**Benchtop automated cell separator**

**Who and why**
- Cord-blood banks and cell laboratories want to spin blood in a closed single-use kit and send each layer to its own bag, without hand work.
- We are a specialist maker selling through dealers, whose technicians must service it with hand tools.

**The kit it must accept**
- 220 ml chamber: 54 mm barrel, 50 mm bore, free piston worked by air; 16 mm foot spigot with a 6 mm air bore; 24 mm head that stays still while the barrel spins.
- Three stopcocks, 36.5 mm apart, in a row 198 mm behind the chamber's axis; 0.4 N m each.
- Outlet tube, 4.1 mm.

**Performance**
- 6,000 rpm; 100 ml/min; volume known within 1 ml.
- 100–240 V through a C14 inlet; rated 350 W.
- Luer test port to ISO 80369-7.

**Size and handling**
- Body up to 300 mm wide; with all bag supports, 420 mm wide and 520 mm deep.
- Chamber loaded from above, no higher than 380 mm.
- Up to 18 kg. Lifting points take four times its weight.
- Two 1 kg bags hang at least 1,100 mm above the bench, four more at the sides. Stored height up to 1,050 mm.
- Touchscreen for gloved hands; withstands a 50 N push.

**Safety and environment**
- IEC 61010-2-020: no access to a turning rotor; the kit can be recovered after a power failure.
- Wiped daily with alcohol. Leaks and spills stay away from electrics, and a leak stops the run.

**Business**
- 200 a year.
- Works cost up to €6,000; product tooling up to €90,000 in total.
- We are a precision machining and assembly shop. We have no reaction moulding, and one fitter builds each machine.

## Design

## What the kit settles

The piston has no rod, so air must enter through a spinning spigot. Emptying 220 ml from a 50 mm bore takes 220,000 / 1,963 = 112 mm of stroke; 100 ml/min is 0.85 mm/s. At 1.5 bar the piston pushes with 0.15 × 1,963 = 294 N.

The other load cases are a 50 N push at the top of the screen, 10 N at each bag, and a lift at four times the weight: 16.3 × 9.81 × 4 / 2 = 320 N per handle.

## Main choices

| Question | Chosen | Rejected, and why |
|---|---|---|
| Spindle drive | Motor on the axis, 1:1 | A belt saves height, but the rim is already at 318 mm against 380 allowed. A belt also pulls sideways on the bearings. |
| Air seal | O-ring inside the 6 mm bore | Sealing round the 16 mm spigot lifts the chamber with 0.15 × 201 = 30 N; inside, it is 4.2 N. |
| Piston position | Light across the pit to a line array | Metering the air: a 0.1 bar change at 1.65 bar absolute shifts 220 ml by 13 ml. |
| Stopcocks | Three gear motors | One travelling motor needs a slide and a clutch. Three 28 mm motors fit at 36.5 mm pitch, with 8.5 mm between them. |
| Skins | Moulded ABS, about 1.6 kg | 1.2 mm steel over 0.42 m² weighs 4.0 kg and takes the machine to 18.7 kg. Thermoforming needs eight screw bosses and three seal seats bonded on. |

The wet centrifuge stands in front of a steel bulkhead, with power supply, computer and control board behind it. Two uprights join base, bulkhead, rear panel and hood.

## Spinning the chamber and holding it down

An aluminium cup, 62 mm outside, holds the barrel. A soft silicone ring in its mouth drives the barrel by friction. The two rings' grip is estimated at 14 N or more, against 0.18 × 28.3 = 5.1 N of air lift when the relief valve opens at 1.8 bar; this must be tested at the size limits.

Cup, blood, barrel and axle have an inertia near 3.5 × 10⁻⁴ kg m². A 5 s run-up needs 3.5 × 10⁻⁴ × 628 / 5 = 0.044 N m. The motor gives 0.16 N m continuously, which leaves the rest for its own rotor, seals and air drag. Braking these pieces from 6,000 rpm returns 69 J, or 123 J from the motor's limit of 8,000 rpm, which a brake chopper burns.

The bearings, a 6902 above and a 6000 below, stand only 30.5 mm apart, with the centre of mass of cup and full chamber some 84 mm above the upper one. With 0.57 kg at 0.025 mm eccentricity they pull with 5.6 N, and the upper bearing carries 5.6 × 114.5 / 30.5 = 21 N. If the full chamber, 0.3 kg, lies over by its 0.15 mm of play in the cup, that adds 18 N, or about 70 N at this bearing. Against a dynamic rating near 4,300 N that is light; vibration is the open question, and the whirl speed has to be worked out before release. Two PTFE lip seals between the bearings bring air to a cross hole in the axle.

The line array has 896 cells at 0.127 mm. They span 113.8 mm, so they cover the stroke, and each cell is worth 0.25 ml.

## Keeping liquid in and hands out

A polycarbonate liner with an O-ring at each end forms the pit's wet wall. The floor drains over an optical leak sensor to a coupling at the rear. The cup passes the 64 mm rim opening after four screws are removed, so the pit can be wiped.

Two half-disc covers close round the chamber's still head. A solenoid lifts two 4 mm bolts 3.3 mm above the rim, into the covers, and they stay there without power. Cover switches and the bolt's end switch feed separate safe-torque-off inputs. After a power failure, six turns of a rear M5 screw pull the release wire 6 × 0.8 = 4.8 mm. The bolts leave the covers after 3.3 mm plus 0.5 mm of slack. The 1 mm left must take up the cable's stretch, still to be measured; a seventh turn would add 0.8 mm.

## Deck and screen

Each stopcock motor gives 0.6 N m against 0.4. Its drive head runs in a bronze bush and leaves the deck through a lip seal. The screen leans back 18 degrees. A 50 N push at its top, 147 mm above the deck, loads the two neck screws with about 50 × 147 / 16 / 2 = 230 N each; ribs stiffen the deck there.

## Lifting, and hanging bags

Each handle is a rail on two arms, screwed to the steel upright. Flush with the skin, it would leave the fingers only about 13 mm of hold over the panel's scoop, so it stands out 14 mm further, for 13 + 14 = 27 mm. Where the 7 mm rail leaves the arms, stress is 320 × 16.2 / (40 × 7² / 6) = 16 MPa; a 4.6 mm rail would bear 37 MPa.

A sliding rod carries two hooks of 4 mm wire. A 10 N bag, 54 mm from the hook head, gives 10 × 54 / 6.28 = 86 MPa. Hooks 8 mm longer would make the machine 525 mm deep with one turned straight back, 5 mm too much. Four side pegs screw through the skins into the uprights.

## Where the tooling money goes

| Pieces | Material | Process |
|---|---|---|
| Hood, side panels | ABS V0 | Injection moulded in soft tools, painted |
| Base, uprights, bulkhead, rear panel, vent | Steel DC01 | Laser cut; bent where flanged |
| Support plate, pit housing, motor plate, spacer housing | Aluminium 6061-T6 | Turned, then drilled or milled |
| Cup; axle | Aluminium 7075-T6; stainless 420 | Turned, milled |
| Covers, stopcock and valve blocks, pole brackets | Aluminium 6061-T6 | Milled |
| Cover lock, pegs, pins, drive heads | Stainless 303 | Milled or turned |
| Pit rim, drip holder, collar nut | Acetal | Turned or milled |
| Handles, screen case, neck, sensor housing, clip | PA12 | Powder printed |
| Pole tubes; hooks | Stainless 304 | Sawn; bent |
| Window; pit liner | PC | Cut and rolled; bored tube |

The tooling limit is why only three skins have moulds. The hood combines front and deck, so no seam between them lets spills in. Moulding asks for even walls, 3.5 mm in the hood, drafted bosses and slides for the bulge, which widens upward.

Motors, drive, pump, valves, power supply, computer, touch panel, bearings and seals are bought.

## Leads, hoses, building and service

Leads, air and drain pass the bulkhead through grommets. The centrifuge stands on rubber buffers, so its air hose has a slack loop. Display leads run down inside the neck.

The fitter builds centrifuge, hood and rear panel as separate units. The chassis takes the hood first, on two pilot pins. The centrifuge goes in from above, followed by rear panel, handles, side panels and pole. A technician reaches the electronics by taking off the rear panel. Its leads must be undone, and the release wire's rear stop taken off. A set screw clamps that stop, as a crimped one would have to be made anew each time; the clamp must be tested for slip. The upper spindle bearing is bonded in, so support plate, seals, bearings and axle are supplied as one exchange unit, a dearer spare.

## Check against the brief

| Target | Verdict |
|---|---|
| Kit positions and sizes | Met: 36.5 mm pitch, 198 mm to the axis; 54.3 mm cup for the barrel, 16.2 mm socket for the spigot, 5.8 mm stem in its bore, 24.6 mm opening for the head, 3.9 mm slot that squeezes the tube |
| 6,000 rpm | To be tested: torque suffices for inertia; seal drag and whirl are open |
| 100 ml/min; 1 ml | To be tested; resolution is 0.25 ml |
| Body 300 mm wide | Met: 297 mm over the handles |
| 420 × 520 mm overall | Met: about 360 × 455 mm with the hooks pointing left and forward. If the rod is turned so that a hook points straight back, the depth is 7 + 426 + 84 = 517 mm |
| Loading at 380 mm | Met: rim 318 mm, top of lock 345 mm |
| 18 kg | 16.3 kg by budget; to be weighed |
| Lift at four times weight | To be tested |
| Bags at 1,100 mm; stored 1,050 mm | Met: 1,244 mm and 917 mm |
| Six 1 kg bags | To be tested, including the pole's friction grip |
| 50 N on screen | To be tested at inserts and deck. Tipping isn't shown: 50 × 0.467 = 23 N m acts about the rear feet, and the centre of mass must be worked out |
| Gloved hands | Not shown: the touch panel must be specified for gloves, then tried |
| Mains, C14 and 350 W | Inlet and supply range met; estimated load 9.6 A × 24 V = 230 W, and 18.6 A × 24 V = 446 W in a run-up, against the supply's 700 W for 5 s; input power to be tested |
| Luer port | Drawn to ISO 80369-7; to be gauged |
| IEC 61010-2-020, spills, leaks, alcohol | Missed at the emergency release, which can free the covers while the rotor coasts, and in standing safely with the pole raised; the rest is to be tested, including rotor containment |
| Hand-tool service | Met but for one test: screws and plugs hold the main units, and the bonded spindle bearing is changed with its exchange unit; the release wire's clamp is to be tested for slip |
| €6,000 and €90,000 | Not costed; three moulded skins and otherwise tool-free pieces serve them, but mould quotes and a priced parts list are needed |
| 200 a year | Open until the fitter's hours per machine are worked out |

Known weak spots:

- With the pole raised, a sideways pull of roughly 15 N at the hooks can tip the machine.
- The emergency release does not know whether the rotor still coasts, so its label must impose a wait.
- The front vent has only 843 mm² of open area. More air enters round the base, and temperatures need a test.

To be done next; neither step is in the model that follows yet, and both hold up its release:

1. Safe standing with the pole raised is missed. Fasten the base to the bench with a bracket, sized for the pull of a snagged bag line. That pull has to be measured, and the buyer must say whether benches may be drilled. Moving the machine then takes a tool.
2. Covers that stay shut over a coasting rotor are missed at the emergency release. Let a switch cut the spindle's torque at the release screw's first turn, and add idle turns until undoing it outlasts the longest coast-down, still to be measured. The screw's length and the switch's place follow from that time.

design.py (build123d, millimetres) builds the pieces and their assembly, and ends with product, the parts list, where each made piece names the folder of its shop programs. Its other words: bodies: what moves as one, the first standing still; joins: how the copies of a body hold; joints: a tree, each at 0 in the pose drawn; after: joints that move first; holds_by: the pair that keeps a setting, or hand, or load; stops: copies that meet at the end of a range; cables: drawn only; order: each copy with the way it comes from, and how far; show: about six seconds of the product at work; comes_out: pulls right out; carries: the load of its use; yearly: how many are made in a year; spec: the ratings, loads, sizes and flows of such a product; drives: what moves each axis; tools: tool points with their payload. Part 1 of 4:

FILE: design.py
"""Benchtop automated cell separator: centrifuge, air-driven piston, three stopcock drives, touchscreen and bag pole."""

import functools
import math
from itertools import accumulate

from build123d import *


UP = (Align.CENTER, Align.CENTER, Align.MIN)
DOWN = (Align.CENTER, Align.CENTER, Align.MAX)
CLEAR = {3: 3.4, 4: 4.5, 5: 5.5, 6: 6.6}  # clearance holes
PITCH = {3: 0.5, 4: 0.7, 5: 0.8, 6: 1.0}
CLINCH = {3: (4.2, 6.3, 1.5), 4: (5.4, 7.9, 2), 6: (8.7, 11, 4)}  # hole, body, height
INSERT_L = {3: 4, 4: 6}
LEAD_IN, EDGE_BREAK = 0.3, 0.5  # on milled seats and edges

# Hood: front, bulge and deck in one moulding
WALL = 3.5
TOE_Z, REAR_Y, DECK_Z = 4, 398, 320
HOOD_LINE = [(-0.3, -12), (1, 50), (3.8, 100), (8.5, 150), (14.5, 200), (18.5, 230), (23.5, 251), (33, 265), (50, 274), (80, 281),
             (120, 291), (160, 301), (200, 307.5), (250, 312), (320, 314.5), (415, 315.5)]  # y, z on the centre plane
HOOD_CROWN = [0] * 12 + [0.5, 2, 5, 7]  # fall of the deck toward its sides
HOOD_PLAN = [(-20, 122), (40, 123.5), (115, 127.5), (150, 132), (185, 136), (240, 137.5), (295, 137), (330, 135), (365, 133.5), (420, 133.5)]  # y, half width at the bench
SIDE_LEAN, HOOD_EDGE_R, BLEND_R = 3.6, 7, 12
PIT_Y, SEAM_Z, RIM_R = 73, 304, 80.3
BULGE = [(67, 20), (71.2, 80), (76.5, 155), (79.3, 230), (RIM_R + 0.1, SEAM_Z), (81.2, 350)]  # radius, z
SEAM = [(8, -10), (14, 70), (22, 152), (29, 210), (34.5, 246), (40, 256.5), (52, 262), (92, 268), (150, 277.5), (230, 287), (317, 295), (360, 298), (420, 298.5)]
ARCH = [(109, 0), (104.5, 11), (97, 18), (86, 23), (73, 27.3), (54, 31.3), (28, 33.9), (0, 34.6)]  # x, z
WINDOW_TOP, WINDOW_FOOT = (257.5, 15.6), (162.7, 5.3)  # z, radius
PANE_R, PANE_TILT, PANE_T, PANE_LAP = 75.4, 1.8, 1.5, 5  # seat of the pane
PLATFORM, PEDESTAL = (128, 256, 412), (48, 160, 238)  # width at the top, from y, to y
PAD_SLOPE, PAD_EDGE_R = 20, 2.5
GRIP_AT, GRIP_L, GRIP_H, GRIP_TILT, GRIP_YAW = (131.2, 229, 290.2), 163, 7, 6, -1.5
GRIP_OUT = 17.3  # the rail's reach beyond that point, for 27 mm of hold
GRIP_IN, GRIP_ARM_Y, GRIP_ARM_W, GRIP_EAR, GRIP_SCREW_Z = 118.5, 34, 20, (5, 31.2), -23.2  # two arms carry each grip from the upright; their ears' thickness and depth
PORT_AT, PORT_Z, PORT_BOSS_D, PORT_WALL = (-81, 200), 308.5, 14, 5.5
PORT_THREAD, PORT_FLATS, PORT_RING, PORT_RING_SEAT = (6, 0.75), 5, (6, 1.5), (9.6, 1.15)  # flats key the port in the deck, and an O-ring seals it
COCK_Y, COCK_PITCH = 271, 36.5
COCKS = [(k * COCK_PITCH, COCK_Y) for k in (-1, 0, 1)]
COCK_SEAL = (6, 19, 7)
BLOCK_TOP, BLOCK_SCREW_X = 308, 56
HOOD_SCREW_X, HOOD_TABS, HOOD_TAB_W = 112, [(85, 269), (230, 293), (350, 293)], (18, 30, 30)  # y, z of the seats
HOOD_PILOT_Y, HOOD_PILOT_D, HOOD_PILOT_L = 239.5, 4, 4  # two pins that find the middle tabs
RIB_X, RIB_Z, RIB_T = 38, 299, 2  # under the display
MOUTH_R, MOUTH_Z = 77.3, 292  # bore for the rim's skirt
SENSOR_Y, SENSOR_SCREWS = 198, [(0, -27), (0, 27)]
CLIP_Y, CLIP_SCREWS = 290, [(-13, 0), (13, 0)]
CATCH_T, CATCH_GAP, CATCH_W, CATCH_LIP, CATCH_Z = 1.2, 2, 15, 1.2, 7  # the clip's hairpin spring and its lip
NECK_Y, NECK_WAY, NECK_SCREWS = 381, -3, [(-27, 0), (27, 0)]
NECK_HOLLOW = (78, 20, 5, 1)  # width, length, corner radius, shift along y
NECK_GASKET, SENSOR_GASKET = (87.6, 26.6, 8, 0.5), (40.6, 68.6, 8.3, 0)  # they keep spills from the holes in the deck

# Side panels
PANEL_T, PANEL_GAP = 3, 0.5  # wall
PANEL_Y = (-5, 20, 40, 80, 160, 260, 410)
PANEL_ROWS = {-5: (118.5, 124.5, 128.3, 131, 133, 134.5, 134.5), 150: (118, 121.3, 123.8, 127, 131, 133, 132.5), 310: (117.5, 119, 120.3, 122.4, 127, 130.5, 130)}  # z: half widths
SCOOP_AT, SCOOP_R, SCOOP_L, SCOOP_TILT = (147, 229, 289), 26, 118, 6
PEGS = [(101, 246, 126.3), (286, 265, 132.5)]  # y, z, x of the seat
PEG_FLANGE = 26
PEG_FLATS = (6, 4)  # across and length, for a spanner
LUG_Y, LUG_X, LUG_T = {130: 131, 315: 133.3}, 109, 3  # y: x of the root

# Chassis
SHEET, BEND_R = 2, 2
BASE_Z = 10
FLOOR_Z = BASE_Z + SHEET
UPRIGHT_X = 102  # outer face
SEAM_STUB = 2  # straight between a web's edge and its bend
BASE_X, BASE_FROM, BASE_TO = 117, 9, 394
FEET = [(s * x, y) for x, y in ((105, 26), (109, 380)) for s in (1, -1)]
UPRIGHT_SCREW_X, UPRIGHT_SCREW_Y = 90, (70, 220, 370)
REAR_SCREW_Z = (45, 150, 245)
BULKHEAD_Y, BULKHEAD_SCREW_Y, BULKHEAD_SCREW_Z = 150, 161, (45, 140, 235)
VENT_Y, VENT_T, VENT_SCREWS = 1.2, 1, [(-45, 15), (45, 15)]
VENT_SLOT, VENT_PITCH, VENT_ROWS = (13.2, 1.6), 16.5, {15: 9, 18.8: 11, 22.6: 9, 26.4: 7, 30.2: 5}  # z: slots in the row
TOE_PADS = [(s * 117, 3.8) for s in (1, -1)]

# Centrifuge, levels above the bench
PLATE_Z, PLATE_TOP, PLATE_R = 111, 127, 56
HUB_LOW, HUB_TOP, AIR_Z = 100, 138, 119.5
UPPER_BEARING, SPINDLE_SEAL, LOWER_BEARING, WAVE_H = (15, 28, 7), (12, 22, 7), (10, 26, 8), 1.2  # each has its own step on the axle
DRAIN_Z, DRAIN_D, DRAIN_WELL_R, DRAIN_THREAD, FLOOR_FALL = 119, 8, 28, 8, 1
FLANGE_Z, CHUCK_Z, CHUCK_SEAT_Z, CHAMBER_Z, CHUCK_TOP, AXLE_END = 144, 148, 152, 156, 283, 86
CHUCK_R, BARREL_R, SPIGOT_R, SPIGOT_BORE_R, PILOT_R, FLANGE_R, V_RING_R = 31, 27, 8, 3, 13, 22.5, 13
PILOT_PLAY = 0.01  # on the diameter: ground h6 in the chuck's H7, it centres the chuck each time that is put back
CHUCK_SCREWS = 19, (45, 135, 225, 315)  # radius, angles; a long key reaches them down the empty chuck, which then lifts out through the rim
SIGHT_FROM, SIGHT_TO = 157, 273
SPIGOT_RING, SPIGOT_RING_Z, BARREL_RING, BARREL_RING_Z = (3.5, 1.5), 150, (54, 3), 277
PIT_R, PIT_BORE_R, PIT_TOP, PIT_FLAT = 45, 39, 295, 44.5
STRIP_Z, STRIP_SIZE, STRIP_SCREWS, STRIP_SPACER, STRIP_PLUG = 215, (22, 156), (-72, 72), 4, 60
STRIP_LAMPS = [7.3 * (k - 7.5) for k in range(16)]  # the one nearest the piston's lower edge is lit, and throws that edge on the line array
LINE_ARRAY, ARRAY_Y, ARRAY_PINS_X = (12.7, 120, 2.6), -1, 5  # 896 cells at 0.127, which is 0.25 ml a cell, from stop to stop
LINER_TUBE, LINER_SEAT_R, LINER_FLOAT, PIT_PILOT = (76, 3), 35.8, 0.5, 2  # the liner's ends are bored, and slip over O-rings on the plate and the rim
LINER_RING, LINER_GROOVE, LINER_RING_AT, LINER_SPIGOT = (68, 2), (1.6, 2.7), 3.2, 6
TIE_RODS = 50.5, (45, 135, 225, 315)
LEGS, LEG_D, BUFFER = (47, (30, 150, 270)), 12, 15
MOTOR_Z, MOTOR_PLATE_T, HOUSING_R, HOUSING_BORE_R = 66, 6, 40, 31
HOUSING_SCREWS, MOTOR_SCREWS = (35.5, (60, 180, 300)), (20, (0, 120, 240))
COUPLING_Z, COUPLING_L = 73.5, 22
STROKE = 112  # 220 ml in a bore of 50

# Rim, covers and lock, about the spindle's axis
RIM_Z, RIM_TOP, RIM_HOLE_R = 305, 318, CHUCK_R + 1
SKIRT_R, SKIRT_H, RIM_RING, RIM_RING_Z = 75.7, RIM_Z - PIT_TOP, (148, 5), 300  # the sponge ring centres the floating rim in the hood and keeps spills out
COVER_R, COVER_T, COVER_EDGE, HEAD_R, SPLIT = 47.5, 10, 3, 12, 0.15
HINGE, HINGE_D, HINGE_END_D, HINGE_GRIP, COVER_SWING = (6.2, 41), 7, 5, 19, 70
HINGE_HEAD, HINGE_SEAT_D = (10.5, 2.5), 11  # the pin's head holds a wave washer under the rim
HOLD_AT, HOLD_NECK_D, HOLD_HEAD, HOLD_THREAD = (0, -39.5), 7, (11, 2.3), (4, 12)  # the covers shut under the head of a stud, which holds their front down
HOLD_LIP, HOLD_ROOM, HOLD_LIFT, HOLD_PLAY = 2.5, 3, 0.2, 0.3  # the T-slot in each cover
LOCK_D, LOCK_GRIP, LOCK_CIRCLIP, LOCK_WAVE_D, LOCK_SEAT_D = 5, 6.5, (4.8, 0.6, 7), 10, 11.5  # the circlip's groove, thickness and diameter
COVER_STOP_R, COVER_STOP_AT, STOP_PIN, DOWEL, PIN_PLAY = 20, -20, (4, 12), (3, 8), 0.4
HEAD_PLAY, PAD, PAD_SQUEEZE = 0.3, (4, 5.5), 0.6  # a rubber pad in each cover keeps the chamber's head from turning
COLLAR_RELIEF = (29.2, 1)  # width and depth under the covers, over the collar of the chamber's head
COVER_DISH = 2  # round the hole between the covers
LOCK_AT, LOCK_AIM, LOBE_R, LOBE_STEP, LOCK_H, LOCK_EDGE, LOCK_SWING = (-11.5, -23), -38, 8.25, 14, 17, 2, 50
CATCH_R, CATCH_AT, LOCK_STOP_R, DETENT = 17.2, 8, 8, 0.3  # the pads draw the catch pin into a pocket at the end of its groove
REED_AT, MAGNET_AT, COVER_MAGNET = (10, -48.7), (13, -40.5), (6, 6)  # an opening cover takes its magnet away from the switch

# Guard lock: a solenoid under the rim lifts a yoke, whose two bolts enter the shut covers
BOLT_AT, BOLT, BOLT_STROKE, BOLT_GUIDE, BOLT_SEAT = (23, -37), (4, 12), 4, 4.3, (4.8, 4)
YOKE_Z, YOKE_T, YOKE_W, YOKE_PLAY, YOKE_BEND = 309.3, 3, 7, 0.7, 6
SOLENOID_Y, SOLENOID, SOLENOID_NOSE, SOLENOID_PLATE_T = -58, (20, 25), 10, 3
SOLENOID_SCREWS = [(s * 14, -66) for s in (1, -1)]

# Emergency release: a Bowden cable pulls the yoke down when a screw on the rear panel is backed out six turns with a spanner
RELEASE_AT, RELEASE_REAR, RELEASE_STANDOFF, RELEASE_SCREW_L = (15, SOLENOID_Y), (88, 277), (7.1, 20), 12
RELEASE_WIRE, RELEASE_SHEATH, RELEASE_HOLE = 1, 4, 1.6  # the yoke slides freely on the wire, under its end stop
RELEASE_STOP, RELEASE_SLACK, RELEASE_ROOM_D = (3, 3), 0.5, 5
RELEASE_CLAMP = (7, 6)  # the rear stop's diameter and length; a spanner for the screw's head passes over it

# Stopcock drives
BLOCK_SIZE, GEAR_MOTOR_PCD, HEAD_TOP, HEAD_SQUARE = (124, 30, 26), 22, 326, 4.4
BLOCK_Z = BLOCK_TOP - BLOCK_SIZE[2]
HEAD_Z, HEAD_SCREW_Z = BLOCK_Z + 3, 8
HOME_MAGNET, HOME_SEAT, HOME_GAP = (3, 2), (3.1, 2.2), 1  # a magnet in each drive head passes a Hall switch once a turn
GEAR_MOTOR_SCREWS = GEAR_MOTOR_PCD / 2, (45, 225)
SENSOR_BOARD, SENSOR_BOARD_Z, SENSOR_BOARD_SCREWS = (31, 36), 2.6, [(11, -14), (-11, -14)]
SENSOR_BEAMS, BEAM_Z, SCATTER_EYE, SENSOR_PLUG = (-5, 2), 10.2, -1.5, 12
SENSOR_H, SENSOR_WINDOW_L, SENSOR_WINDOW_T, SENSOR_SEAM_Z = 17, 16, 1, 8.5
SCATTER_ROOM = (4.6, 4.2)
TUBE_SLOT, TUBE_THROAT = 3.9, 3.3  # kit tube of 4.1 is pressed through the throat and stays squeezed in its seat

# Display, in its own frame: x across, y up the screen, z out of it
DISPLAY = Location((0, 383.3, 417.3), (72, 0, 0))
SCREEN, LCD, CASE, CASE_DROP, CASE_WALL = (158, 95), (166, 104, 6), (210, 129), 4.5, 2.5
CASE_SPLIT, CASE_DEPTH, GASKET_T, GASKET_GAP = 9, 33, 1.5, 1  # the gasket free and squeezed
CASE_SCREWS = [(s * 93, y) for s in (1, -1) for y in (44, -53)]
TONGUE_SCREWS = [(s * 24, y) for s in (1, -1) for y in (-50, -12)]
OUTLET_X, OUTLET_Z, OUTLET_PAD = 60, -25, (28, 12)  # sound outlets
SPEAKER, SPEAKER_Y, SPEAKER_Z = (20, 4), -63, -20.3

# Pole, about its own axis
POLE_AT = (-129, 426)
POLE_D, MID_D, ROD_D, TUBE_WALL = 19, 15, 12, 1
POLE_Z, BEAD_Z, POLE_TOP, MID_TOP, COLLAR_Z, COLLAR_TOP, NUT_TOP = 6, 422, 489, 873, 858, 887, 898
HOOK_HEAD_Z, HOOK_HEAD_D, HOOK_HEAD_H, HOOK_Z, HOOK_AIMS = 930, 22, 15, 6, (170, 260)
HOOK_WIRE, HOOK_START, HOOK_PATH = 4, 7.5, [(31, -70, 8), (8, 160, 17), (4, 90, 13), (26, 0, 0)]  # straight, then bend and its radius
POLE_LIFT, ROD_OVERLAP = 330, 60  # so much of the rod stays in the middle tube at full lift
NUT_HOLE, NUT_HOLE_AIM, NUT_HOLE_UP = (3, 3), 260, 0.35  # a small hole so far up the nose of the collar nut
STOP_SLEEVE = (12.7, 0.3)  # diameter and wall
ROD_Z = MID_TOP - POLE_LIFT - ROD_OVERLAP
BRACKET_Z, BRACKET_H, BRACKET_R, BRACKET_SCREWS = (10, 262), 20, 14.5, (8, 20)
HOLDER_Z, HOLDER_H, HOLDER_AIM, HOLDER_L, HOLDER_W, HOLDER_SCREW, DRIP_AT, DRIP_D = 325, 20, 172, 58, 26, 15.5, 46, 17

# Pneumatics and electrics
VALVE_BLOCK_AT, VALVE_BLOCK = (10, 215), (84, 34, 26)
GALLERY_Y, GALLERY_Z, PUMP_PORT_Z = 6.5, 18, 8
VALVE_X, VALVE_SCREW_Y, VALVE_BLOCK_SCREW_X = (-18, 0, 18), 13, 36
PUMP_AT, PUMP_SCREWS = (10, 320), [(x, y) for x in (-32, 32) for y in (-13, 13)]
TRAP_X, TRAP_SCREWS = 46, (-9, 9)
SUPPLY_AT, SUPPLY, SUPPLY_SCREWS = (279.5, 97.5), (215, 115, 30), [(a, b) for a in (-75, 75) for b in (-25, 25)]
DRIVE_AT, DRIVE_SCREWS = (-42, 80), [(a, b) for a in (-20, 20) for b in (-35, 35)]
COMPUTER_AT, COMPUTER, COMPUTER_SCREWS = (5, 145), (136, 100, 38), [(a, b) for a in (-60, 60) for b in (-42, 42)]
FAN_AT, FAN_SCREWS = (36, 245), [(a, b) for a in (-35.75, 35.75) for b in (-35.75, 35.75)]
INLET_AT, INLET_SCREWS = (-25, 55), (-20, 20)
CHOPPER_AT, CHOPPER, CHOPPER_SCREWS = (-58, 245), (41, 94, 35), [(a, b) for a in (-14, 14) for b in (-42, 42)]
DRAIN_PORT_AT, DRAIN_PORT_D = (68, 34), 12
EARTH_STUDS, BASE_EARTH = [(25, 55), (45, 55)], (-30, 365)
AIR_HOLE, DRAIN_HOLE, MOTOR_LEAD_HOLE = (-66, 140), (76, 98), (0, 34)  # x, z in the bulkhead
LEAD_HOLES = [(56, 274), (-56, 274), AIR_HOLE, DRAIN_HOLE]
GROMMET, SMALL_GROMMET = (20, 15, 25), (12, 8, 16)  # hole, bore, flange
BOARD_T, BOARD_Z, BOARD, BOARD_STANDOFF = 1.6, 212, (150, 100), 10
BOARD_SCREWS = [(a, b) for a in (-70, 70) for b in (-45, 45)] + [(0, -22), (0, 22)]
SOCKETS = {"supply": (57, -43), "drive": (36, -43), "pump": (16, -43), "valve 1": (3, -43), "valve 2": (-10, -43), "valve 3": (-23, -43),
           "fan": (-36, -43), "computer": (-51.75, -43), "stopcock 1": (52, 43), "stopcock 2": (28, 43), "stopcock 3": (4, 43),
           "line sensor": (-20, 43), "receiver": (-45, 43), "emitter": (-68, 29), "cover": (-68, 14), "bolt": (-68, 1), "leak": (-68, -14)}
AIR_SENSOR_AT, LINE_SENSOR_AT = (-55, -14), (-36, -14)


def polar(r, degrees):
    return r * math.cos(math.radians(degrees)), r * math.sin(math.radians(degrees))


def curve(points, steps=None):
    """A fair curve through the points, paced by the distances between the steps."""
    steps = steps or points
    return Edge.make_spline([Vector(*p) for p in points], parameters=[0, *accumulate(math.dist(a, b) for a, b in zip(steps, steps[1:]))])


def turned(profile):
    """Revolves a closed profile of (radius, z) or (radius, z, corner radius) about Z."""
    with BuildSketch(Plane.XZ) as section:
        Polygon(*[p[:2] for p in profile], align=None)
        for r, z, radius in (p for p in profile if len(p) == 3):
            fillet(section.vertices().sort_by_distance((r, z))[0], radius)
    return revolve(section.sketch, Axis.Z)


def revolved(profile):
    with BuildPart() as piece:
        turned(profile)
    return piece.part


def bore(at, way, d, depth, point=0):
    """A hole from a point along a direction; point is the height of the drill's cone, in diameters."""
    with Locations(Plane(at, z_dir=way)):
        Cylinder(d / 2, depth, align=UP, mode=Mode.SUBTRACT)
        if point:
            with Locations((0, 0, depth)):
                Cone(d / 2, 0, point * d, align=UP, mode=Mode.SUBTRACT)


def seat(at, way, d, depth):
    """A hole that a part goes into, with its lead-in."""
    bore(at, way, d, depth)
    with Locations(Plane(at, z_dir=way)):
        Cone(d / 2 + LEAD_IN, d / 2, LEAD_IN, align=UP, mode=Mode.SUBTRACT)


def tapped(at, way, m, thread, drilled=None, pitch=None):
    """A blind tapped hole: the thread at its major diameter, and the core hole beyond it."""
    bore(at, way, m, thread)
    pitch = pitch or PITCH[m]
    bore(at, way, m - pitch, drilled or thread + 3 * pitch, 0.18)


def drafted(at, way, d, length, degrees=1, mode=Mode.ADD):
    """A boss or cored hole of diameter d at the point, which grows along the direction."""
    with Locations(Plane(at, z_dir=way)):
        Cone(d / 2, d / 2 + length * math.tan(math.radians(degrees)), length, align=UP, mode=mode)


def ring_of(pattern):
    radius, angles = pattern
    return [polar(radius, a) for a in angles]


def aim(at, way):
    """A place whose z points the given way."""
    return Location(Plane(at, z_dir=way))


def fold(web, a, b, height, side, t=SHEET, r=BEND_R):
    """A square flange on the web's edge from a to b, outside to the right; side 1 folds it up, -1 down."""
    along = web.from_local_coords(b) - web.from_local_coords(a)
    out = along.normalized().cross(web.z_dir)
    root = web.from_local_coords((*a, t if side > 0 else 0))
    s = SEAM_STUB
    with BuildSketch(Plane(root, x_dir=out, z_dir=out.cross(web.z_dir * side)), mode=Mode.PRIVATE) as section:
        with BuildLine():
            Polyline((s, 0), (0, 0), (0, -t), (s, -t))
            RadiusArc((s, -t), (s + r + t, r), -r - t)
            Polyline((s + r + t, r), (s + r + t, height - t), (s + r, height - t), (s + r, r))
            RadiusArc((s + r, r), (s, 0), r)
        make_face()
    extrude(section.sketch, along.length, dir=along.normalized())


# ---------------------------------------------------------------- hood and side panels

@functools.cache
def hood_body(inset):
    """The hood as a solid, smaller all round by inset."""
    with BuildPart() as sweep:
        for x, side in ((-145, 1), (0, 0), (145, 1)):
            line = [(y, z - side * fall) for (y, z), fall in zip(HOOD_LINE, HOOD_CROWN)]
            ways = [curve(line, HOOD_LINE).tangent_at(Vector(*p)) for p in line]
            line = [(y + inset * way.Y, z - inset * way.X) for (y, z), way in zip(line, ways)]
            with BuildSketch(Plane.YZ.offset(x)):
                with BuildLine():
                    add(curve(line, HOOD_LINE))
                    Polyline(line[-1], (line[-1][0], -20), (line[0][0], -20), line[0])
                make_face()
        loft()
    with BuildPart() as plan:
        for z, lean in ((-30, -0.1 * SIDE_LEAN), (330, 1.1 * SIDE_LEAN)):
            with BuildSketch(Plane.XY.offset(z)):
                with BuildLine():
                    right, left = ([(s * (x - lean - inset), y) for y, x in HOOD_PLAN] for s in (1, -1))
                    add([curve(right, HOOD_PLAN), curve(left, HOOD_PLAN)])
                    Line(right[0], left[0])
                    Line(right[-1], left[-1])
                make_face()
        loft(ruled=True)
    with BuildPart() as drum:
        with BuildSketch(Plane.YZ):
            with BuildLine():
                side = Spline(*[(r - inset, z) for r, z in BULGE])
                Polyline(side @ 1, (0, BULGE[-1][1]), (0, BULGE[0][1]), side @ 0)
            make_face()
        revolve(axis=Axis.Z)
    with BuildPart() as body:
        add(sweep.part)
        add(plan.part, mode=Mode.INTERSECT)
        fillet(body.edges().sort_by(SortBy.LENGTH)[-2:], HOOD_EDGE_R - inset)
        with Locations((0, PIT_Y)):
            add(drum.part)
        crease = [e for e in body.edges(Select.NEW) if e.length > 20]
        fillet(crease, BLEND_R + inset)
    return body.part, drum.part


def deck_pad(width, y0, y1, inset):
    """A raised flat on the deck, with sloping sides."""
    with BuildPart() as pad:
        for drop in (inset, 26):
            grow = drop * math.tan(math.radians(PAD_SLOPE)) - inset / math.cos(math.radians(PAD_SLOPE))
            with BuildSketch(Plane.XY.offset(DECK_Z - drop)):
                with Locations((0, (y0 + y1) / 2)):
                    RectangleRounded(width + 2 * grow, y1 - y0 + 2 * grow, 10 + grow)
        loft(ruled=True)
        if inset < PAD_EDGE_R:
            fillet(pad.faces().sort_by(Axis.Z)[-1].edges(), PAD_EDGE_R - inset)
    return pad.part


@functools.cache
def hood_solid(inset):
    """The hood's body with its pads, cut to length; its rear face leans for draft."""
    with BuildPart() as solid:
        add(hood_body(inset)[0])
        add([deck_pad(*PLATFORM, inset), deck_pad(*PEDESTAL, inset)])
        split(bisect_by=Plane((0, REAR_Y - inset, 298), z_dir=(0, -1, -0.02)))
    return solid.part


def side_opening(gap=0.0):
    """All that lies behind and below the seam between the hood and the side panels."""
    ways = [curve(SEAM).tangent_at(Vector(*p)) for p in SEAM]
    line = [(y + gap * way.Y, z - gap * way.X) for (y, z), way in zip(SEAM, ways)]
    with BuildPart() as opening:
        with BuildSketch(Plane.YZ):
            with BuildLine():
                add(curve(line, SEAM))
                Polyline(line[-1], (line[-1][0], line[0][1]), line[0])
            make_face()
        extrude(amount=200, both=True)
    return opening.part


def teardrop(grow=0.0):
    (z0, r0), (z1, r1) = WINDOW_TOP, WINDOW_FOOT
    r0, r1 = r0 + grow, r1 + grow
    lean = math.degrees(math.asin((r0 - r1) / (z0 - z1)))
    (ax, az), (bx, bz) = polar(r0, -lean), polar(r1, -lean)
    with BuildSketch() as drop:
        with BuildLine():
            ThreePointArc((ax, z0 + az), (0, z0 + r0), (-ax, z0 + az))
            Line((-ax, z0 + az), (-bx, z1 + bz))
            ThreePointArc((-bx, z1 + bz), (0, z1 - r1), (bx, z1 + bz))
            Line((bx, z1 + bz), (ax, z0 + az))
        make_face()
    return drop.sketch


def window_opening():
    with BuildPart() as opening:
        for y, grow in ((-12, 2.5), (8, -2.5)):
            with BuildSketch(Plane.XZ.offset(-y)):
                add(teardrop(grow))
        loft(ruled=True)
    return opening.part


def arch_outline(gap=0.0):
    line = [(x * (1 - gap / 75), z - gap) for x, z in ARCH]
    line += [(-x, z) for x, z in line[-2::-1]]
    with BuildSketch() as arch:
        with BuildLine():
            add(curve(line))
            Line(line[-1], line[0])
        make_face()
    return arch.sketch


PANE_PLACE = Location((0, -2.7, WINDOW_TOP[0]), (PANE_TILT, 0, 0))  # the front line of the pane's seat


HOOD_INSERTS = [(s * HOOD_SCREW_X, y, z) for y, z in HOOD_TABS for s in (1, -1)]
BLOCK_INSERTS = [(s * BLOCK_SCREW_X, COCK_Y, BLOCK_TOP) for s in (1, -1)]


def grip_notch():
    with BuildPart() as notch:
        with BuildSketch(Plane.YZ):
            with Locations(Location(GRIP_AT[1:], GRIP_TILT)):
                half, top = GRIP_L / 2 + 0.4, GRIP_H / 2
                Polygon((-half, top), (-half - 2, -10), (half + 2, -10), (half, top), align=None)
        extrude(amount=150, both=True)
        Box(2 * GRIP_IN - 1, 1000, 1000, mode=Mode.SUBTRACT)  # only the hood's sides are cut, not its pilots and bosses
    return notch.part


def seal_seats():
    with BuildPart() as seats:
        with Locations([(x, y, DECK_Z - COCK_SEAL[2]) for x, y in COCKS]):
            Cylinder(COCK_SEAL[1] / 2, 12, align=UP)
    return seats.part


def rim_room():
    """The rim floats here, on the centrifuge."""
    with BuildPart() as room:
        drafted((0, PIT_Y, SEAM_Z), (0, 0, 1), 2 * RIM_R + 4.4, 60, 3)
        drafted((0, PIT_Y, MOUTH_Z), (0, 0, 1), 2 * MOUTH_R, 13)
        drafted((0, PIT_Y, SEAM_Z - 1), (0, 0, 1), 2 * MOUTH_R, 2, 35)  # lead-in
    return room.part


def hood_bosses():
    """Screw bosses, seats and ribs under the deck."""
    rib_y = HOOD_TABS[-1][0]
    with BuildPart() as bosses:
        drafted((0, PIT_Y, MOUTH_Z), (0, 0, 1), 2 * MOUTH_R + 4.6, 14)
        bore((0, PIT_Y, MOUTH_Z), (0, 0, 1), 2 * MOUTH_R - 0.5, 14)
        for at, size in [((0, rib_y), (2 * HOOD_SCREW_X - 6, RIB_T)), *[((s * RIB_X, (rib_y + REAR_Y) / 2), (RIB_T, REAR_Y - rib_y)) for s in (1, -1)]]:
            with BuildSketch(Plane.XY.offset(RIB_Z)):
                with Locations(at):
                    Rectangle(*size)
            extrude(amount=DECK_Z - RIB_Z, taper=-0.7)
        for at in HOOD_INSERTS + BLOCK_INSERTS:
            drafted(at, (0, 0, 1), 9, 25)
            drafted((*at[:2], at[2] + 25), (0, 0, -1), 4.2, 25, 0.6, Mode.SUBTRACT)
        for x, y in COCKS:
            drafted((x, y, BLOCK_TOP + 2), (0, 0, 1), 24.5, 15)
        drafted((*PORT_AT, PORT_Z - PORT_WALL), (0, 0, 1), 17, 10)
        tip, d = HOOD_TABS[1][1] - HOOD_PILOT_L, HOOD_PILOT_D
        for s in (1, -1):
            with Locations((s * HOOD_SCREW_X, HOOD_PILOT_Y, 0)):
                add(revolved([(0, tip), (d / 2 - 0.9, tip), (d / 2 - 0.04, tip + 1.5), (d / 2 + 0.35, tip + 25), (0, tip + 25)]))
    return bosses.part


def make_hood():
    with BuildPart() as land:  # seat of the window pane
        with BuildSketch(Plane.XZ.offset(10)):
            add(teardrop(PANE_LAP + 1))
        extrude(amount=-25)
        with Locations(PANE_PLACE * Location((0, PANE_R, -50))):
            Cylinder(PANE_R, 200, rotation=(0, 0, 90), mode=Mode.SUBTRACT)
    with BuildPart() as room:
        add(hood_solid(WALL))
        add([hood_bosses(), land.part], mode=Mode.SUBTRACT)
    with BuildPart() as hood:
        add(hood_solid(0))
        drafted((*PORT_AT, PORT_Z), (0, 0, -1), PORT_BOSS_D, WALL, 30)  # seat of the pressure port
        add(room.part, mode=Mode.SUBTRACT)
        add(side_opening(), mode=Mode.SUBTRACT)
        split(bisect_by=Plane.XY.offset(TOE_Z))
        add(rim_room(), mode=Mode.SUBTRACT)
        add(window_opening(), mode=Mode.SUBTRACT)
        with BuildSketch(Plane.XZ.offset(5)):
            add(arch_outline())
        extrude(amount=-12, mode=Mode.SUBTRACT)
        add(grip_notch(), mode=Mode.SUBTRACT)
        add(seal_seats(), mode=Mode.SUBTRACT)
        # holes for screws, inserts and leads
        for x, y in COCKS:
            drafted((x, y, DECK_Z - COCK_SEAL[2]), (0, 0, -1), 9, 6, 1, Mode.SUBTRACT)
        for at in HOOD_INSERTS + BLOCK_INSERTS:
            bore(at, (0, 0, 1), 5, INSERT_L[4] + 1.5)
        bore((*PORT_AT, PORT_Z), (0, 0, -1), *PORT_RING_SEAT)
        with BuildSketch(Plane.XY.offset(PORT_Z)):
            with Locations(PORT_AT):
                Circle(PORT_THREAD[0] / 2 + 0.1)
                Rectangle(PORT_FLATS + 0.2, PORT_BOSS_D, mode=Mode.INTERSECT)
        extrude(amount=-PORT_WALL, mode=Mode.SUBTRACT)
        with BuildSketch(Plane.XY.offset(DECK_Z + 1)):
            for y, spots, m in ((SENSOR_Y, SENSOR_SCREWS, 3), (CLIP_Y, CLIP_SCREWS, 3), (NECK_Y, NECK_SCREWS, 4)):
                with Locations([(a, y + b) for a, b in spots]):
                    Circle(CLEAR[m] / 2)
            with Locations((0, SENSOR_Y + SENSOR_PLUG), (0, NECK_Y + NECK_WAY)):
                SlotOverall(28, 11)
        extrude(amount=-WALL - 2, mode=Mode.SUBTRACT)
    return hood.part


def panel_body(inset):
    """All that lies inboard of the right side panel's face, less the finger scoop under the handle."""
    with BuildPart() as body:
        for z, widths in PANEL_ROWS.items():
            line = [(x - inset, y) for x, y in zip(widths, PANEL_Y)]
            with BuildSketch(Plane.XY.offset(z)):
                with BuildLine():
                    add(curve(line, [(y,) for y in PANEL_Y]))
                    Polyline(line[-1], (80, PANEL_Y[-1]), (80, PANEL_Y[0]), line[0])
                make_face()
        loft()
        scoop = Plane(Location(SCOOP_AT, (SCOOP_TILT, 0, 0)))
        with BuildSketch(scoop):
            Ellipse(SCOOP_R + inset, SCOOP_L + 2 * inset)
            split(bisect_by=Plane.YZ)
        revolve(axis=Axis(scoop.origin, scoop.y_dir), mode=Mode.SUBTRACT)
    return body.part


def panel_lug(y):
    """A fork that a screw clamps under the base."""
    with BuildPart() as lug:
        for x in (LUG_X - 5, LUG_Y[y]):
            grow = (x - LUG_X) * math.tan(math.radians(0.55))
            with BuildSketch(Plane.YZ.offset(x)):
                with Locations((y, BASE_Z - 0.06 - LUG_T / 2)):
                    Rectangle(14 + 2 * grow, LUG_T + 2 * grow)
        loft(ruled=True)
        with BuildSketch(Plane.XY):
            Polygon((LUG_X - 6, y - 2.6), (LUG_X + 3, y - 2.3), (LUG_X + 3, y + 2.3), (LUG_X - 6, y + 2.6), align=None)
        extrude(amount=12, mode=Mode.SUBTRACT)
    return lug.part


@functools.cache
def make_right_panel():
    with BuildPart() as panel:
        add(panel_body(0))
        add(panel_body(PANEL_T), mode=Mode.SUBTRACT)
        add(side_opening(PANEL_GAP), mode=Mode.INTERSECT)
        split(bisect_by=Plane.XY.offset(TOE_Z))
        split(bisect_by=Plane.XZ.offset(-REAR_Y))
        for y, z, x in PEGS:
            drafted((x, y, z), (-1, 0, 0), PEG_FLANGE, 3, 5)  # seat of the peg
            drafted((UPRIGHT_X, y, z), (1, 0, 0), 12, x - UPRIGHT_X - 1, 0.6)  # boss
            drafted((UPRIGHT_X, y, z), (1, 0, 0), CLEAR[6], 40, 0.6, Mode.SUBTRACT)
        add([panel_lug(y) for y in LUG_Y])
    return panel.part


def make_left_panel():
    return mirror(make_right_panel(), Plane.YZ)


GRIP_FOOT, GRIP_WASHER = UPRIGHT_X - GRIP_AT[0], (4.3, 9, 0.8)
GRIPS = [Location((s * GRIP_AT[0], *GRIP_AT[1:]), (GRIP_TILT, 0, 0)) for s in (1, -1)]
GRIP_SPOTS = [tuple((GRIPS[0] * Location((0, s * GRIP_ARM_Y, GRIP_SCREW_Z))).position)[1:] for s in (1, -1)]  # y, z on the uprights


@functools.cache
def make_right_grip():
    """A black finger rail that bears up under the deck's edge: y along it, x outward."""
    inner, half, (ear, depth) = GRIP_IN - GRIP_AT[0], GRIP_L / 2 + 1, GRIP_EAR
    with BuildPart() as grip:
        with BuildSketch(Plane.YZ.offset(inner)):
            SlotOverall(GRIP_L, GRIP_H)
        extrude(amount=GRIP_OUT + 1 - inner)
        with BuildSketch(mode=Mode.PRIVATE) as plan:
            with BuildLine():
                ThreePointArc((-0.4, -half), (GRIP_OUT, 0), (-0.4, half))
                Polyline((-0.4, half), (2 * inner, half), (2 * inner, -half), (-0.4, -half))
            make_face()
        extrude(plan.sketch.rotate(Axis.Z, GRIP_YAW), GRIP_H, both=True, mode=Mode.INTERSECT)
        for y in (GRIP_ARM_Y, -GRIP_ARM_Y):
            with BuildSketch(Plane.XZ.offset(-y)):
                Polygon((GRIP_FOOT, -depth), (GRIP_FOOT + ear, -depth), (inner - 1, -GRIP_H / 2 - 2), (inner, -GRIP_H / 2), (inner, GRIP_H / 2), (GRIP_FOOT, GRIP_H / 2), align=None)
            extrude(amount=GRIP_ARM_W / 2, both=True)
            bore((GRIP_FOOT, y, GRIP_SCREW_Z), (1, 0, 0), CLEAR[4] + 0.5, ear)
            bore((GRIP_FOOT + ear, y, GRIP_SCREW_Z), (1, 0, 0), GRIP_WASHER[1] + 1, -inner)
    return grip.part


def make_left_grip():
    return mirror(make_right_grip(), Plane.YZ)


def pane_outline():
    with BuildSketch() as outline:
        with Locations((0, -WINDOW_TOP[0])):
            add(teardrop(PANE_LAP))
    return outline.sketch


SCREEN_T, SCREEN_HOLE, SCREEN_PITCH = 0.5, 1.3, 3.6


def screen_holes():
    """A staggered field that fills the window."""
    (z0, r0), (z1, r1) = WINDOW_TOP, WINDOW_FOOT
    spots = [((i + j % 2 / 2) * SCREEN_PITCH, -j * SCREEN_PITCH * 0.7) for j in range(-5, 39) for i in range(-5, 5)]
    return [(x, z) for x, z in spots if (math.hypot(x, z) < r0 - 1 if z > 0 else abs(x) < r0 - 1 + z * (r0 - r1) / (z0 - z1))]


def rolled_plate(radius, t, holes=()):
    """The pane's outline on a cylinder of that outer radius, whose axis is that of the pane's seat."""
    with BuildPart() as plate:
        with Locations((0, PANE_R, -40)):
            Cylinder(radius, 160, rotation=(0, 0, 90))
            Cylinder(radius - t, 160, rotation=(0, 0, 90), mode=Mode.SUBTRACT)
        with BuildSketch(Plane.XZ):
            add(pane_outline())
            if holes:
                with Locations(holes):
                    Circle(SCREEN_HOLE / 2, mode=Mode.SUBTRACT)
        extrude(amount=12, both=True, mode=Mode.INTERSECT)
    return plate.part


def make_window_pane():
    return rolled_plate(PANE_R - SCREEN_T, PANE_T)


def make_window_screen():
    return rolled_plate(PANE_R, SCREEN_T, screen_holes())


# ---------------------------------------------------------------- deck fittings and display

def rounded_loft(rows, ruled=False, mode=Mode.ADD):
    """A loft through rounded rectangles: z, width, length, corner radius, shift along y."""
    with BuildPart(mode=Mode.PRIVATE) as body:
        for z, width, length, radius, y in rows:
            with BuildSketch(Plane.XY.offset(z)):
                with Locations((0, y)):
                    RectangleRounded(width, length, radius)
        loft(ruled=ruled)
    add(body.part, mode=mode)


def tube_slot(width):
    """A slot about the kit's tube, open to the top."""
    with BuildSketch(Plane.XZ) as slot:
        with Locations((0, BEAM_Z)):
            Circle(width / 2)
            Rectangle(width, SENSOR_H - BEAM_Z, align=(Align.CENTER, Align.MIN))
    return slot.sketch


def tube_seat():
    """The round seat of the kit's tube, under a narrower throat with a flared mouth."""
    half, mouth = TUBE_THROAT / 2, SENSOR_H - 1.5
    with BuildSketch(Plane.XZ) as slot:
        with Locations((0, BEAM_Z)):
            Circle(TUBE_SLOT / 2)
        Polygon((-half, BEAM_Z), (half, BEAM_Z), (half, mouth), (half + 0.5, SENSOR_H), (-half - 0.5, SENSOR_H), (-half, mouth), align=None)
    return slot.sketch


def make_sensor_window():
    with BuildPart() as window:  # keeps spills from the lamps and eyes
        extrude(tube_slot(TUBE_SLOT + 2 * SENSOR_WINDOW_T), SENSOR_WINDOW_L / 2, both=True)
        extrude(tube_seat(), SENSOR_WINDOW_L, both=True, mode=Mode.SUBTRACT)
    return window.part


SENSOR_HOLLOW, SENSOR_BOSS_D = (SENSOR_BOARD[0] + 1.5, SENSOR_BOARD[1] + 1.5, 2, 0), 7.6


def deck_outline(width, length, radius, y, grow=0.0):
    with BuildSketch() as outline:
        with Locations((0, y)):
            RectangleRounded(width + 2 * grow, length + 2 * grow, radius + grow)
    return outline.sketch


def make_sensor_gasket():
    with BuildPart() as gasket:
        with BuildSketch():
            add(deck_outline(*SENSOR_GASKET))
            add(deck_outline(*SENSOR_HOLLOW), mode=Mode.SUBTRACT)
            holes(SENSOR_SCREWS, SENSOR_BOSS_D + 0.4)
        extrude(amount=GASKET_T)
    return gasket.part


def make_neck_gasket():
    with BuildPart() as gasket:
        with BuildSketch():
            add(deck_outline(*NECK_GASKET))
            add(deck_outline(*NECK_HOLLOW), mode=Mode.SUBTRACT)
        extrude(amount=GASKET_T)
    return gasket.part


def make_sensor_housing():
    with BuildPart() as housing:
        rounded_loft([(0, 44, 72, 10, 0), (7, 43, 70, 10, 0.5), (13, 39.5, 63, 9, 2), (SENSOR_H, 31, 48, 8, 4)])
        with BuildSketch(Plane.XY.offset(SENSOR_SEAM_Z)):  # the seam round its top
            Rectangle(50, 80)
            add(deck_outline(41.6, 68, 9.6, 0.7), mode=Mode.SUBTRACT)
        extrude(amount=0.6, mode=Mode.SUBTRACT)
        # room for the gasket, the board, its lamps and its eyes
        extrude(deck_outline(*SENSOR_GASKET, 0.2), GASKET_GAP, mode=Mode.SUBTRACT)
        with Locations(SENSOR_SCREWS):
            Cylinder(SENSOR_BOSS_D / 2, GASKET_GAP, align=UP)
        extrude(deck_outline(*SENSOR_HOLLOW), 12.5, mode=Mode.SUBTRACT)
        with Locations((0, 0, 5.5)):
            Box(9, 40, 8, align=UP)
        with Locations([(x, y, SENSOR_BOARD_Z + BOARD_T) for x, y in SENSOR_BOARD_SCREWS]):
            Cylinder(2.8, 9, align=UP)
            Cylinder(0.85, 6.5, align=UP, mode=Mode.SUBTRACT)
        extrude(tube_seat(), 40, both=True, mode=Mode.SUBTRACT)
        extrude(Pos(0, SCATTER_EYE) * tube_slot(TUBE_SLOT + 2 * SENSOR_WINDOW_T + 0.2), SENSOR_WINDOW_L / 2 + 0.2, both=True, mode=Mode.SUBTRACT)
        for y in SENSOR_BEAMS:
            bore((-5, y, BEAM_Z), (1, 0, 0), 2.6, 10)
        with Locations((0, SCATTER_EYE, 5)):
            Box(*SCATTER_ROOM, 5, align=UP, mode=Mode.SUBTRACT)
        for x, y in SENSOR_SCREWS:
            bore((x, y, 0), (0, 0, 1), 4, INSERT_L[3] + 1.5)
    return housing.part


CATCH_BEND = (-6 + CATCH_T + CATCH_GAP / 2, 0.4 + CATCH_T + CATCH_GAP / 2)  # y, z of the hairpin's centre


def make_manifold_clip():
    """Between two guides a hairpin spring catches the rear flange of the kit's stopcock manifold; a thumb on its tab lets it go."""
    (y, z), r, t = CATCH_BEND, CATCH_GAP / 2, CATCH_T
    with BuildPart() as clip:
        with BuildSketch(Plane.YZ) as side:
            Polygon((-6, 0), (6, 0), (6, 7), (2, 11), (-4.5, 11), (-6, 8), align=None)
            fillet(side.vertices().group_by(Axis.Y)[-1], 1.5)
        extrude(amount=19, both=True)
        with Locations((0, -9, 0), (0, 0, 3)):
            Box(CATCH_W + 4, 20, 12, align=UP, mode=Mode.SUBTRACT)
        with BuildSketch(Plane.YZ) as spring:
            with BuildLine():
                Polyline((y - r - t, z), (y - r - t, CATCH_Z), (y - r - t - CATCH_LIP, CATCH_Z), (y - r - t - CATCH_LIP, CATCH_Z + 0.6), (y - r - t, 10.2), (y - r - t, 11.8),
                         (y + r, 11.8), (y + r, 11.8 - t), (y - r, 11.8 - t), (y - r, z))
                ThreePointArc((y - r, z), (y, z - r), (y + r, z))
                Polyline((y + r, z), (y + r, 9), (4, 9), (6, 7), (6, 0), (1, 0), (1, 9 - 2 * t), (y + r + t, 9 - 2 * t), (y + r + t, z))
                ThreePointArc((y + r + t, z), (y, z - r - t), (y - r - t, z))
            make_face()
            fillet([spring.vertices().sort_by_distance(p)[0] for p in ((y + r + t, 9 - 2 * t), (1, 9 - 2 * t), (y + r, 9))], 1)
        extrude(amount=CATCH_W / 2, both=True)
        for spot in CLIP_SCREWS:
            bore((*spot, 0), (0, 0, 1), 4, INSERT_L[3] + 1.5)
    return clip.part


# female 6% luer lock with two lugs, to ISO 80369-7
PORT_R, PORT_STEM, PORT_FLAT_Z = PORT_THREAD[0] / 2, 11.5, -0.9
PRESSURE_PORT = [(1, -19), (1.4, -19), (1.8, -17), (1.8, -PORT_STEM), (PORT_R - 0.5, -PORT_STEM), (PORT_R, 0.5 - PORT_STEM), (PORT_R, 0), (6.5, 0), (6.5, 1.2), (4.5, 1.2), (4.5, 2.2), (4.2, 2.5),
                 (3.2, 2.5), (3.2, 7), (3.9, 7), (3.9, 7.7), (3.6, 8), (2.15, 8), (1.92, 0.5), (1, -0.05)]
LUG_W, LUG_ROOT_R, LUG_Z = 2.8, 0.8, 6.9


def lug_outline():
    """The nose of the port, with two lugs as narrow as the standard's."""
    with BuildSketch() as outline:
        Circle(PRESSURE_PORT[12][0] + 0.02)
        Rectangle(9, LUG_W)
        fillet([v for v in outline.vertices() if abs(v.X) < 4], LUG_ROOT_R)
    return outline.sketch


def make_pressure_port():
    with BuildPart() as port:
        turned(PRESSURE_PORT)
        with BuildSketch(Plane.XY.offset(LUG_Z)):
            Circle(6)
            add(lug_outline(), mode=Mode.SUBTRACT)
        extrude(amount=2, mode=Mode.SUBTRACT)
        with Locations([(s * (PORT_FLATS / 2 + 1), 0, PORT_FLAT_Z) for s in (1, -1)]):
            Box(2, 2 * PORT_R, PORT_STEM, align=DOWN, mode=Mode.SUBTRACT)
    return port.part


PEG_THREAD = 36  # M6
PEG = [(0, -PEG_THREAD), (2.3, -PEG_THREAD), (3, -PEG_THREAD + 0.7), (3, 0), (PEG_FLANGE / 2, 0), (PEG_FLANGE / 2, 1.5), (PEG_FLANGE / 2 - 1, 2.5), (3.5, 2.5),
       (3.5, 10.5), (5.5, 10.5), (5.5, 14.5, 2), (0, 14.5)]


def make_peg():
    with BuildPart() as peg:
        turned(PEG)
        with Locations([(s * (PEG_FLATS[0] / 2 + 1), 0, (PEG[7][1] + PEG[8][1]) / 2) for s in (1, -1)]):
            Box(2, 8, PEG_FLATS[1], mode=Mode.SUBTRACT)
    return peg.part


def make_bezel():
    (w, h), t = CASE, CASE_WALL
    with BuildPart() as bezel:
        rounded_loft([(0, w - 14, h - 6, 5, -CASE_DROP), (-3, w - 6, h - 2, 7, -CASE_DROP), (-CASE_SPLIT, w, h, 8, -CASE_DROP)])
        rounded_loft([(-t, w - 7 - 2.6 * t, h - 2.5 - 2 * t, 4.5, -CASE_DROP), (-CASE_SPLIT, w - 2 * t, h - 2 * t, 5.5, -CASE_DROP)], True, Mode.SUBTRACT)
        rounded_loft([(0, SCREEN[0] + 3, SCREEN[1] + 3, 2, 0), (-t, *SCREEN, 0.5, 0)], True, Mode.SUBTRACT)
        # bosses, and pins that locate the panel
        for x, y in CASE_SCREWS:
            drafted((x, y, -CASE_SPLIT), (0, 0, 1), 7.5, CASE_SPLIT - t + 0.5)
            bore((x, y, -CASE_SPLIT), (0, 0, 1), 4, INSERT_L[3] + 2)
        for s in (1, -1):
            for x, y in ((s * (LCD[0] / 2 + 1.5), 30), (s * (LCD[0] / 2 + 1.5), -30), (s * 60, LCD[1] / 2 + 1.5), (s * 60, -LCD[1] / 2 - 1.5)):
                drafted((x, y, -7), (0, 0, 1), 2.4, 5)
    return bezel.part

def make_display_back():
    (w, h), t, sunk = CASE, CASE_WALL, CASE_SPLIT + 4
    with BuildPart() as outside:
        rounded_loft([(-CASE_SPLIT, w, h, 8, -CASE_DROP), (-19, w - 3, h - 1.5, 8, -CASE_DROP), (-CASE_DEPTH, 144, h - 4, 8, -CASE_DROP)], True)
    with BuildPart() as posts:
        for x, y in CASE_SCREWS:
            drafted((x, y, -CASE_SPLIT), (0, 0, -1), 10.5, 20)
        for x, y in [(a * 78, b * 46) for a in (1, -1) for b in (1, -1)]:
            drafted((x, y, -t - GASKET_GAP - LCD[2]), (0, 0, -1), 3.5, 20)
        with Locations([aim((s * OUTLET_X, SPEAKER_Y + 2, SPEAKER_Z), (0, -1, 0)) for s in (1, -1)]):
            Cylinder(SPEAKER[0] / 2 + 1.8, 5.6, align=UP)
        add(outside.part, mode=Mode.INTERSECT)
    with BuildPart() as back:
        add(outside.part)
        rounded_loft([(-CASE_SPLIT, w - 2 * t, h - 2 * t, 5.5, -CASE_DROP), (-17.5, w - 2.6 - 2 * t, h - 1.3 - 2 * t, 5.5, -CASE_DROP), (t - CASE_DEPTH, 142, h - 3.6 - 2 * t, 5.5, -CASE_DROP)], True, Mode.SUBTRACT)
        add(posts.part)
        with Locations((0, -h / 2 - CASE_DROP, t - CASE_DEPTH)):
            Box(66, 12, CASE_DEPTH, align=UP, mode=Mode.SUBTRACT)  # the neck enters here
        for s in (1, -1):  # sound outlets, each in a low pad under its speaker
            for rise, shrink in ((-1, 5), (3, 0)):
                with BuildSketch(Plane.XZ.offset(h / 2 + CASE_DROP - rise)):
                    with Locations((s * (OUTLET_X + 2), OUTLET_Z)):
                        SlotOverall(OUTLET_PAD[0] - shrink, OUTLET_PAD[1] - shrink)
            loft(ruled=True)
            bore((s * OUTLET_X, -h / 2 - CASE_DROP - 2, OUTLET_Z), (0, 1, 0), 4, 8)
            bore((s * OUTLET_X, SPEAKER_Y - 1.5, SPEAKER_Z), (0, 1, 0), SPEAKER[0] - 4, 2)
            bore((s * OUTLET_X, SPEAKER_Y, SPEAKER_Z), (0, 1, 0), SPEAKER[0] + 0.3, 12)
        for x, y in CASE_SCREWS:
            bore((x, y, 0), (0, 0, -1), 3.8, sunk)
            drafted((x, y, -sunk), (0, 0, -1), 6.8, 20, 1, Mode.SUBTRACT)
        for x, y in TONGUE_SCREWS:
            bore((x, y, -CASE_DEPTH), (0, 0, 1), CLEAR[3], t)
    return back.part


def make_display_gasket():
    with BuildPart() as gasket:
        with BuildSketch():
            Rectangle(*LCD[:2])
            Rectangle(SCREEN[0] + 0.6, SCREEN[1] + 0.6, mode=Mode.SUBTRACT)
        extrude(amount=GASKET_T)
    return gasket.part


def make_neck():
    display = Location((0, -NECK_Y, -DECK_Z)) * DISPLAY
    foot, rear = -CASE[1] / 2 - CASE_DROP - 1, CASE_WALL - CASE_DEPTH
    with BuildPart() as neck:
        rounded_loft([(0, 96, 33, 10, -0.5), (3, 88.5, 29, 9, 0.5), (10, 84, 26.5, 8, 1), (22, 79, 25, 8, 1), (34, 75, 24, 8, 1)])
        split(bisect_by=Plane(display * Location((0, foot, 0), (90, 0, 0))))
        # the hollow, the gasket's seat, the tongue that carries the display, and the way for its leads
        rounded_loft([(0, *NECK_HOLLOW), (17, 73, 18.5, 5, 1)], True, Mode.SUBTRACT)
        extrude(deck_outline(*NECK_GASKET, 0.2), GASKET_GAP, mode=Mode.SUBTRACT)
        with Locations(NECK_SCREWS):
            Cylinder(4.5, 19, align=UP)
        with Locations(display * Location((0, foot - 4, rear))):
            Box(64, 70, 7.5, align=(Align.CENTER, Align.MIN, Align.MIN))
        with BuildSketch():
            with Locations((0, NECK_WAY)):
                SlotOverall(28, 11)
        extrude(amount=32, mode=Mode.SUBTRACT)
        for x, y in NECK_SCREWS:
            bore((x, y, 0), (0, 0, 1), 5, INSERT_L[4] + 2)
        for x, y in TONGUE_SCREWS:
            with Locations(display * Location((x, y, rear))):
                Cylinder(2, INSERT_L[3] + 2, align=UP, mode=Mode.SUBTRACT)
    return neck.part


# ---------------------------------------------------------------- bag pole

def tube(d, length):
    return [(d / 2 - TUBE_WALL, 0), (d / 2, 0), (d / 2, length), (d / 2 - TUBE_WALL, length)]


BEAD = BEAD_Z - POLE_Z
POLE_TUBE = [*tube(POLE_D, POLE_TOP - POLE_Z)[:2], (POLE_D / 2, BEAD - 1), (POLE_D / 2 - 0.25, BEAD - 1), (POLE_D / 2 - 0.25, BEAD + 1), (POLE_D / 2, BEAD + 1), *tube(POLE_D, POLE_TOP - POLE_Z)[2:]]
MID_Z = POLE_TOP - 60
BUSH_R, BUSH_BORE_R = POLE_D / 2 - TUBE_WALL - 0.04, MID_D / 2 + 0.04
POLE_BUSH = [(BUSH_BORE_R, -40), (BUSH_R - 0.3, -40), (BUSH_R, -39.5), (BUSH_R, 0), (POLE_D / 2 + 0.3, 0), (POLE_D / 2 + 0.3, 2), (POLE_D / 2 - 0.3, 2.6), (BUSH_BORE_R, 2.6)]
GUIDE_PLUG = [(0, -14), (6, -14), (6.4, -13.4), (6.4, 0), (4.95, 0), (4.95, 14.5), (4.5, 15), (0, 15)]
COLLAR_THREAD, COLLAR_H, NUT_Z = 24, COLLAR_TOP - COLLAR_Z, COLLAR_TOP - 11  # M24 x 1
COLLAR = [(BUSH_BORE_R + 0.4, 0), (11.3, 0), (13.5, 17.3), (11.2, 17.3), (11.2, 19.8), (12, 19.8), (12, COLLAR_H - 0.7), (11.3, COLLAR_H), (8.3, COLLAR_H), (8.3, COLLAR_H - 1.7),
          (6.08, COLLAR_H - 1.7), (6.08, MID_TOP - COLLAR_Z), (BUSH_BORE_R, MID_TOP - COLLAR_Z), (BUSH_BORE_R, 0.4)]
COLLAR_NUT = [(12, 0), (15, 0), (19, 3), (19, 9), (15.5, 12.5), (14, 14), (11.5, 20.5), (10, NUT_TOP - NUT_Z), (6.15, NUT_TOP - NUT_Z), (6.15, 11.3), (12.3, 11.3), (12.3, 8.8), (12, 8.8)]
HEAD_SOCKET = 11
HOOK_HEAD = [(6.4, 0), (10.4, 0), (11, 0.6), (11, HOOK_HEAD_H - 1), (10, HOOK_HEAD_H), (0, HOOK_HEAD_H), (0, HEAD_SOCKET), (6.02, HEAD_SOCKET), (6.02, 0.4)]
HEAD_SET_AIM, HEAD_SET_L, ROD_HOLE = 35, 16, 4.1  # the head's screw pins the rod, and is tightened on its far wall


def make_pole_tube():
    return revolved(POLE_TUBE)


def make_middle_tube():
    return revolved(tube(MID_D, MID_TOP - MID_Z))


def make_pole_rod():
    with BuildPart() as rod:
        turned(tube(ROD_D, HOOK_HEAD_Z + HEAD_SOCKET - ROD_Z))
        bore((0, 0, HOOK_HEAD_Z + HOOK_Z - ROD_Z), (1, 0, 0), ROD_HOLE, ROD_D)
    return rod.part


def make_stop_sleeve():
    d, t = STOP_SLEEVE
    return revolved([(d / 2 - t, 0), (d / 2, 0), (d / 2, ROD_OVERLAP), (d / 2 - t, ROD_OVERLAP)])


def make_pole_bush():
    return revolved(POLE_BUSH)


def make_guide_plug():
    return revolved(GUIDE_PLUG)


def make_collar():
    return revolved(COLLAR)


def nut_hole():
    """Where the hole stands on the nut's nose, and its way in, square to that cone."""
    (r0, z0), (r1, z1) = COLLAR_NUT[5:7]
    return (*polar(r0 + (r1 - r0) * NUT_HOLE_UP, NUT_HOLE_AIM), z0 + (z1 - z0) * NUT_HOLE_UP), tuple(Vector(*polar(z0 - z1, NUT_HOLE_AIM), r1 - r0).normalized())


def make_collar_nut():
    with BuildPart() as nut:
        turned(COLLAR_NUT)
        bore(*nut_hole(), *NUT_HOLE, 0.3)
    return nut.part


def make_hook_head():
    with BuildPart() as head:
        turned(HOOK_HEAD)
        for a in HOOK_AIMS:
            bore((*polar(HOOK_HEAD_D / 2, a), HOOK_Z), (*polar(-1, a), 0), HOOK_WIRE + 0.1, HOOK_HEAD_D / 2 - HOOK_START, 0.3)
        bore((0, 0, HOOK_Z), (*polar(1, HEAD_SET_AIM), 0), 4, HOOK_HEAD_D)  # M4
    return head.part


def make_hook():
    with BuildPart() as hook:
        with BuildLine() as path:
            at, way = Vector(HOOK_START, 0), Vector(1, 0)
            for straight, angle, radius in HOOK_PATH:
                at = Line(at, at + way * straight) @ 1
                if angle:
                    centre = at + way.rotate(Axis.Z, math.copysign(90, angle)) * radius
                    middle, end = (centre + (at - centre).rotate(Axis.Z, angle * k) for k in (0.5, 1))
                    ThreePointArc(at, middle, end)
                    at, way = end, way.rotate(Axis.Z, angle)
        with BuildSketch(Plane.YZ.offset(HOOK_START)):
            Circle(HOOK_WIRE / 2)
        sweep(path=path.line)
        chamfer([f.edge() for f in hook.faces().filter_by(GeomType.PLANE)], EDGE_BREAK)
    return hook.part


def holder_outline():
    with BuildSketch() as outline:
        Circle(HOLDER_W / 2)
        Rectangle(HOLDER_L, HOLDER_W, align=(Align.MIN, Align.CENTER))
        fillet(outline.vertices().group_by(Axis.X)[-1], 3)
    return outline.sketch


HOLDER_SLIT, DRIP_MOUTH, HOLDER_STEP, HOLDER_SINK = 5, 13, (8, 2), 5


def make_holder():
    """A slit clamp on the pole, with a fork for the kit's drip chamber."""
    with BuildPart() as holder:
        extrude(holder_outline(), HOLDER_H)
        with BuildSketch():
            Circle(POLE_D / 2)
            Rectangle(DRIP_AT, HOLDER_SLIT, align=(Align.MIN, Align.CENTER))
            with Locations((DRIP_AT, 0)):
                Circle(DRIP_D / 2)
                Rectangle(20, DRIP_MOUTH, align=(Align.MIN, Align.CENTER))
        extrude(amount=HOLDER_H, mode=Mode.SUBTRACT)
        with Locations((HOLDER_L - HOLDER_STEP[0], 0, 0)):
            Box(20, 40, HOLDER_STEP[1], align=(Align.MIN, Align.CENTER, Align.MIN), mode=Mode.SUBTRACT)
        at = (HOLDER_SCREW, HOLDER_W / 2, HOLDER_H / 2)
        bore(at, (0, -1, 0), 8, HOLDER_SINK)
        bore(at, (0, -1, 0), CLEAR[4], HOLDER_W / 2)
        bore(at, (0, -1, 0), 4, HOLDER_W)
    return holder.part


BRACKET_FOOT = REAR_Y - POLE_AT[1]
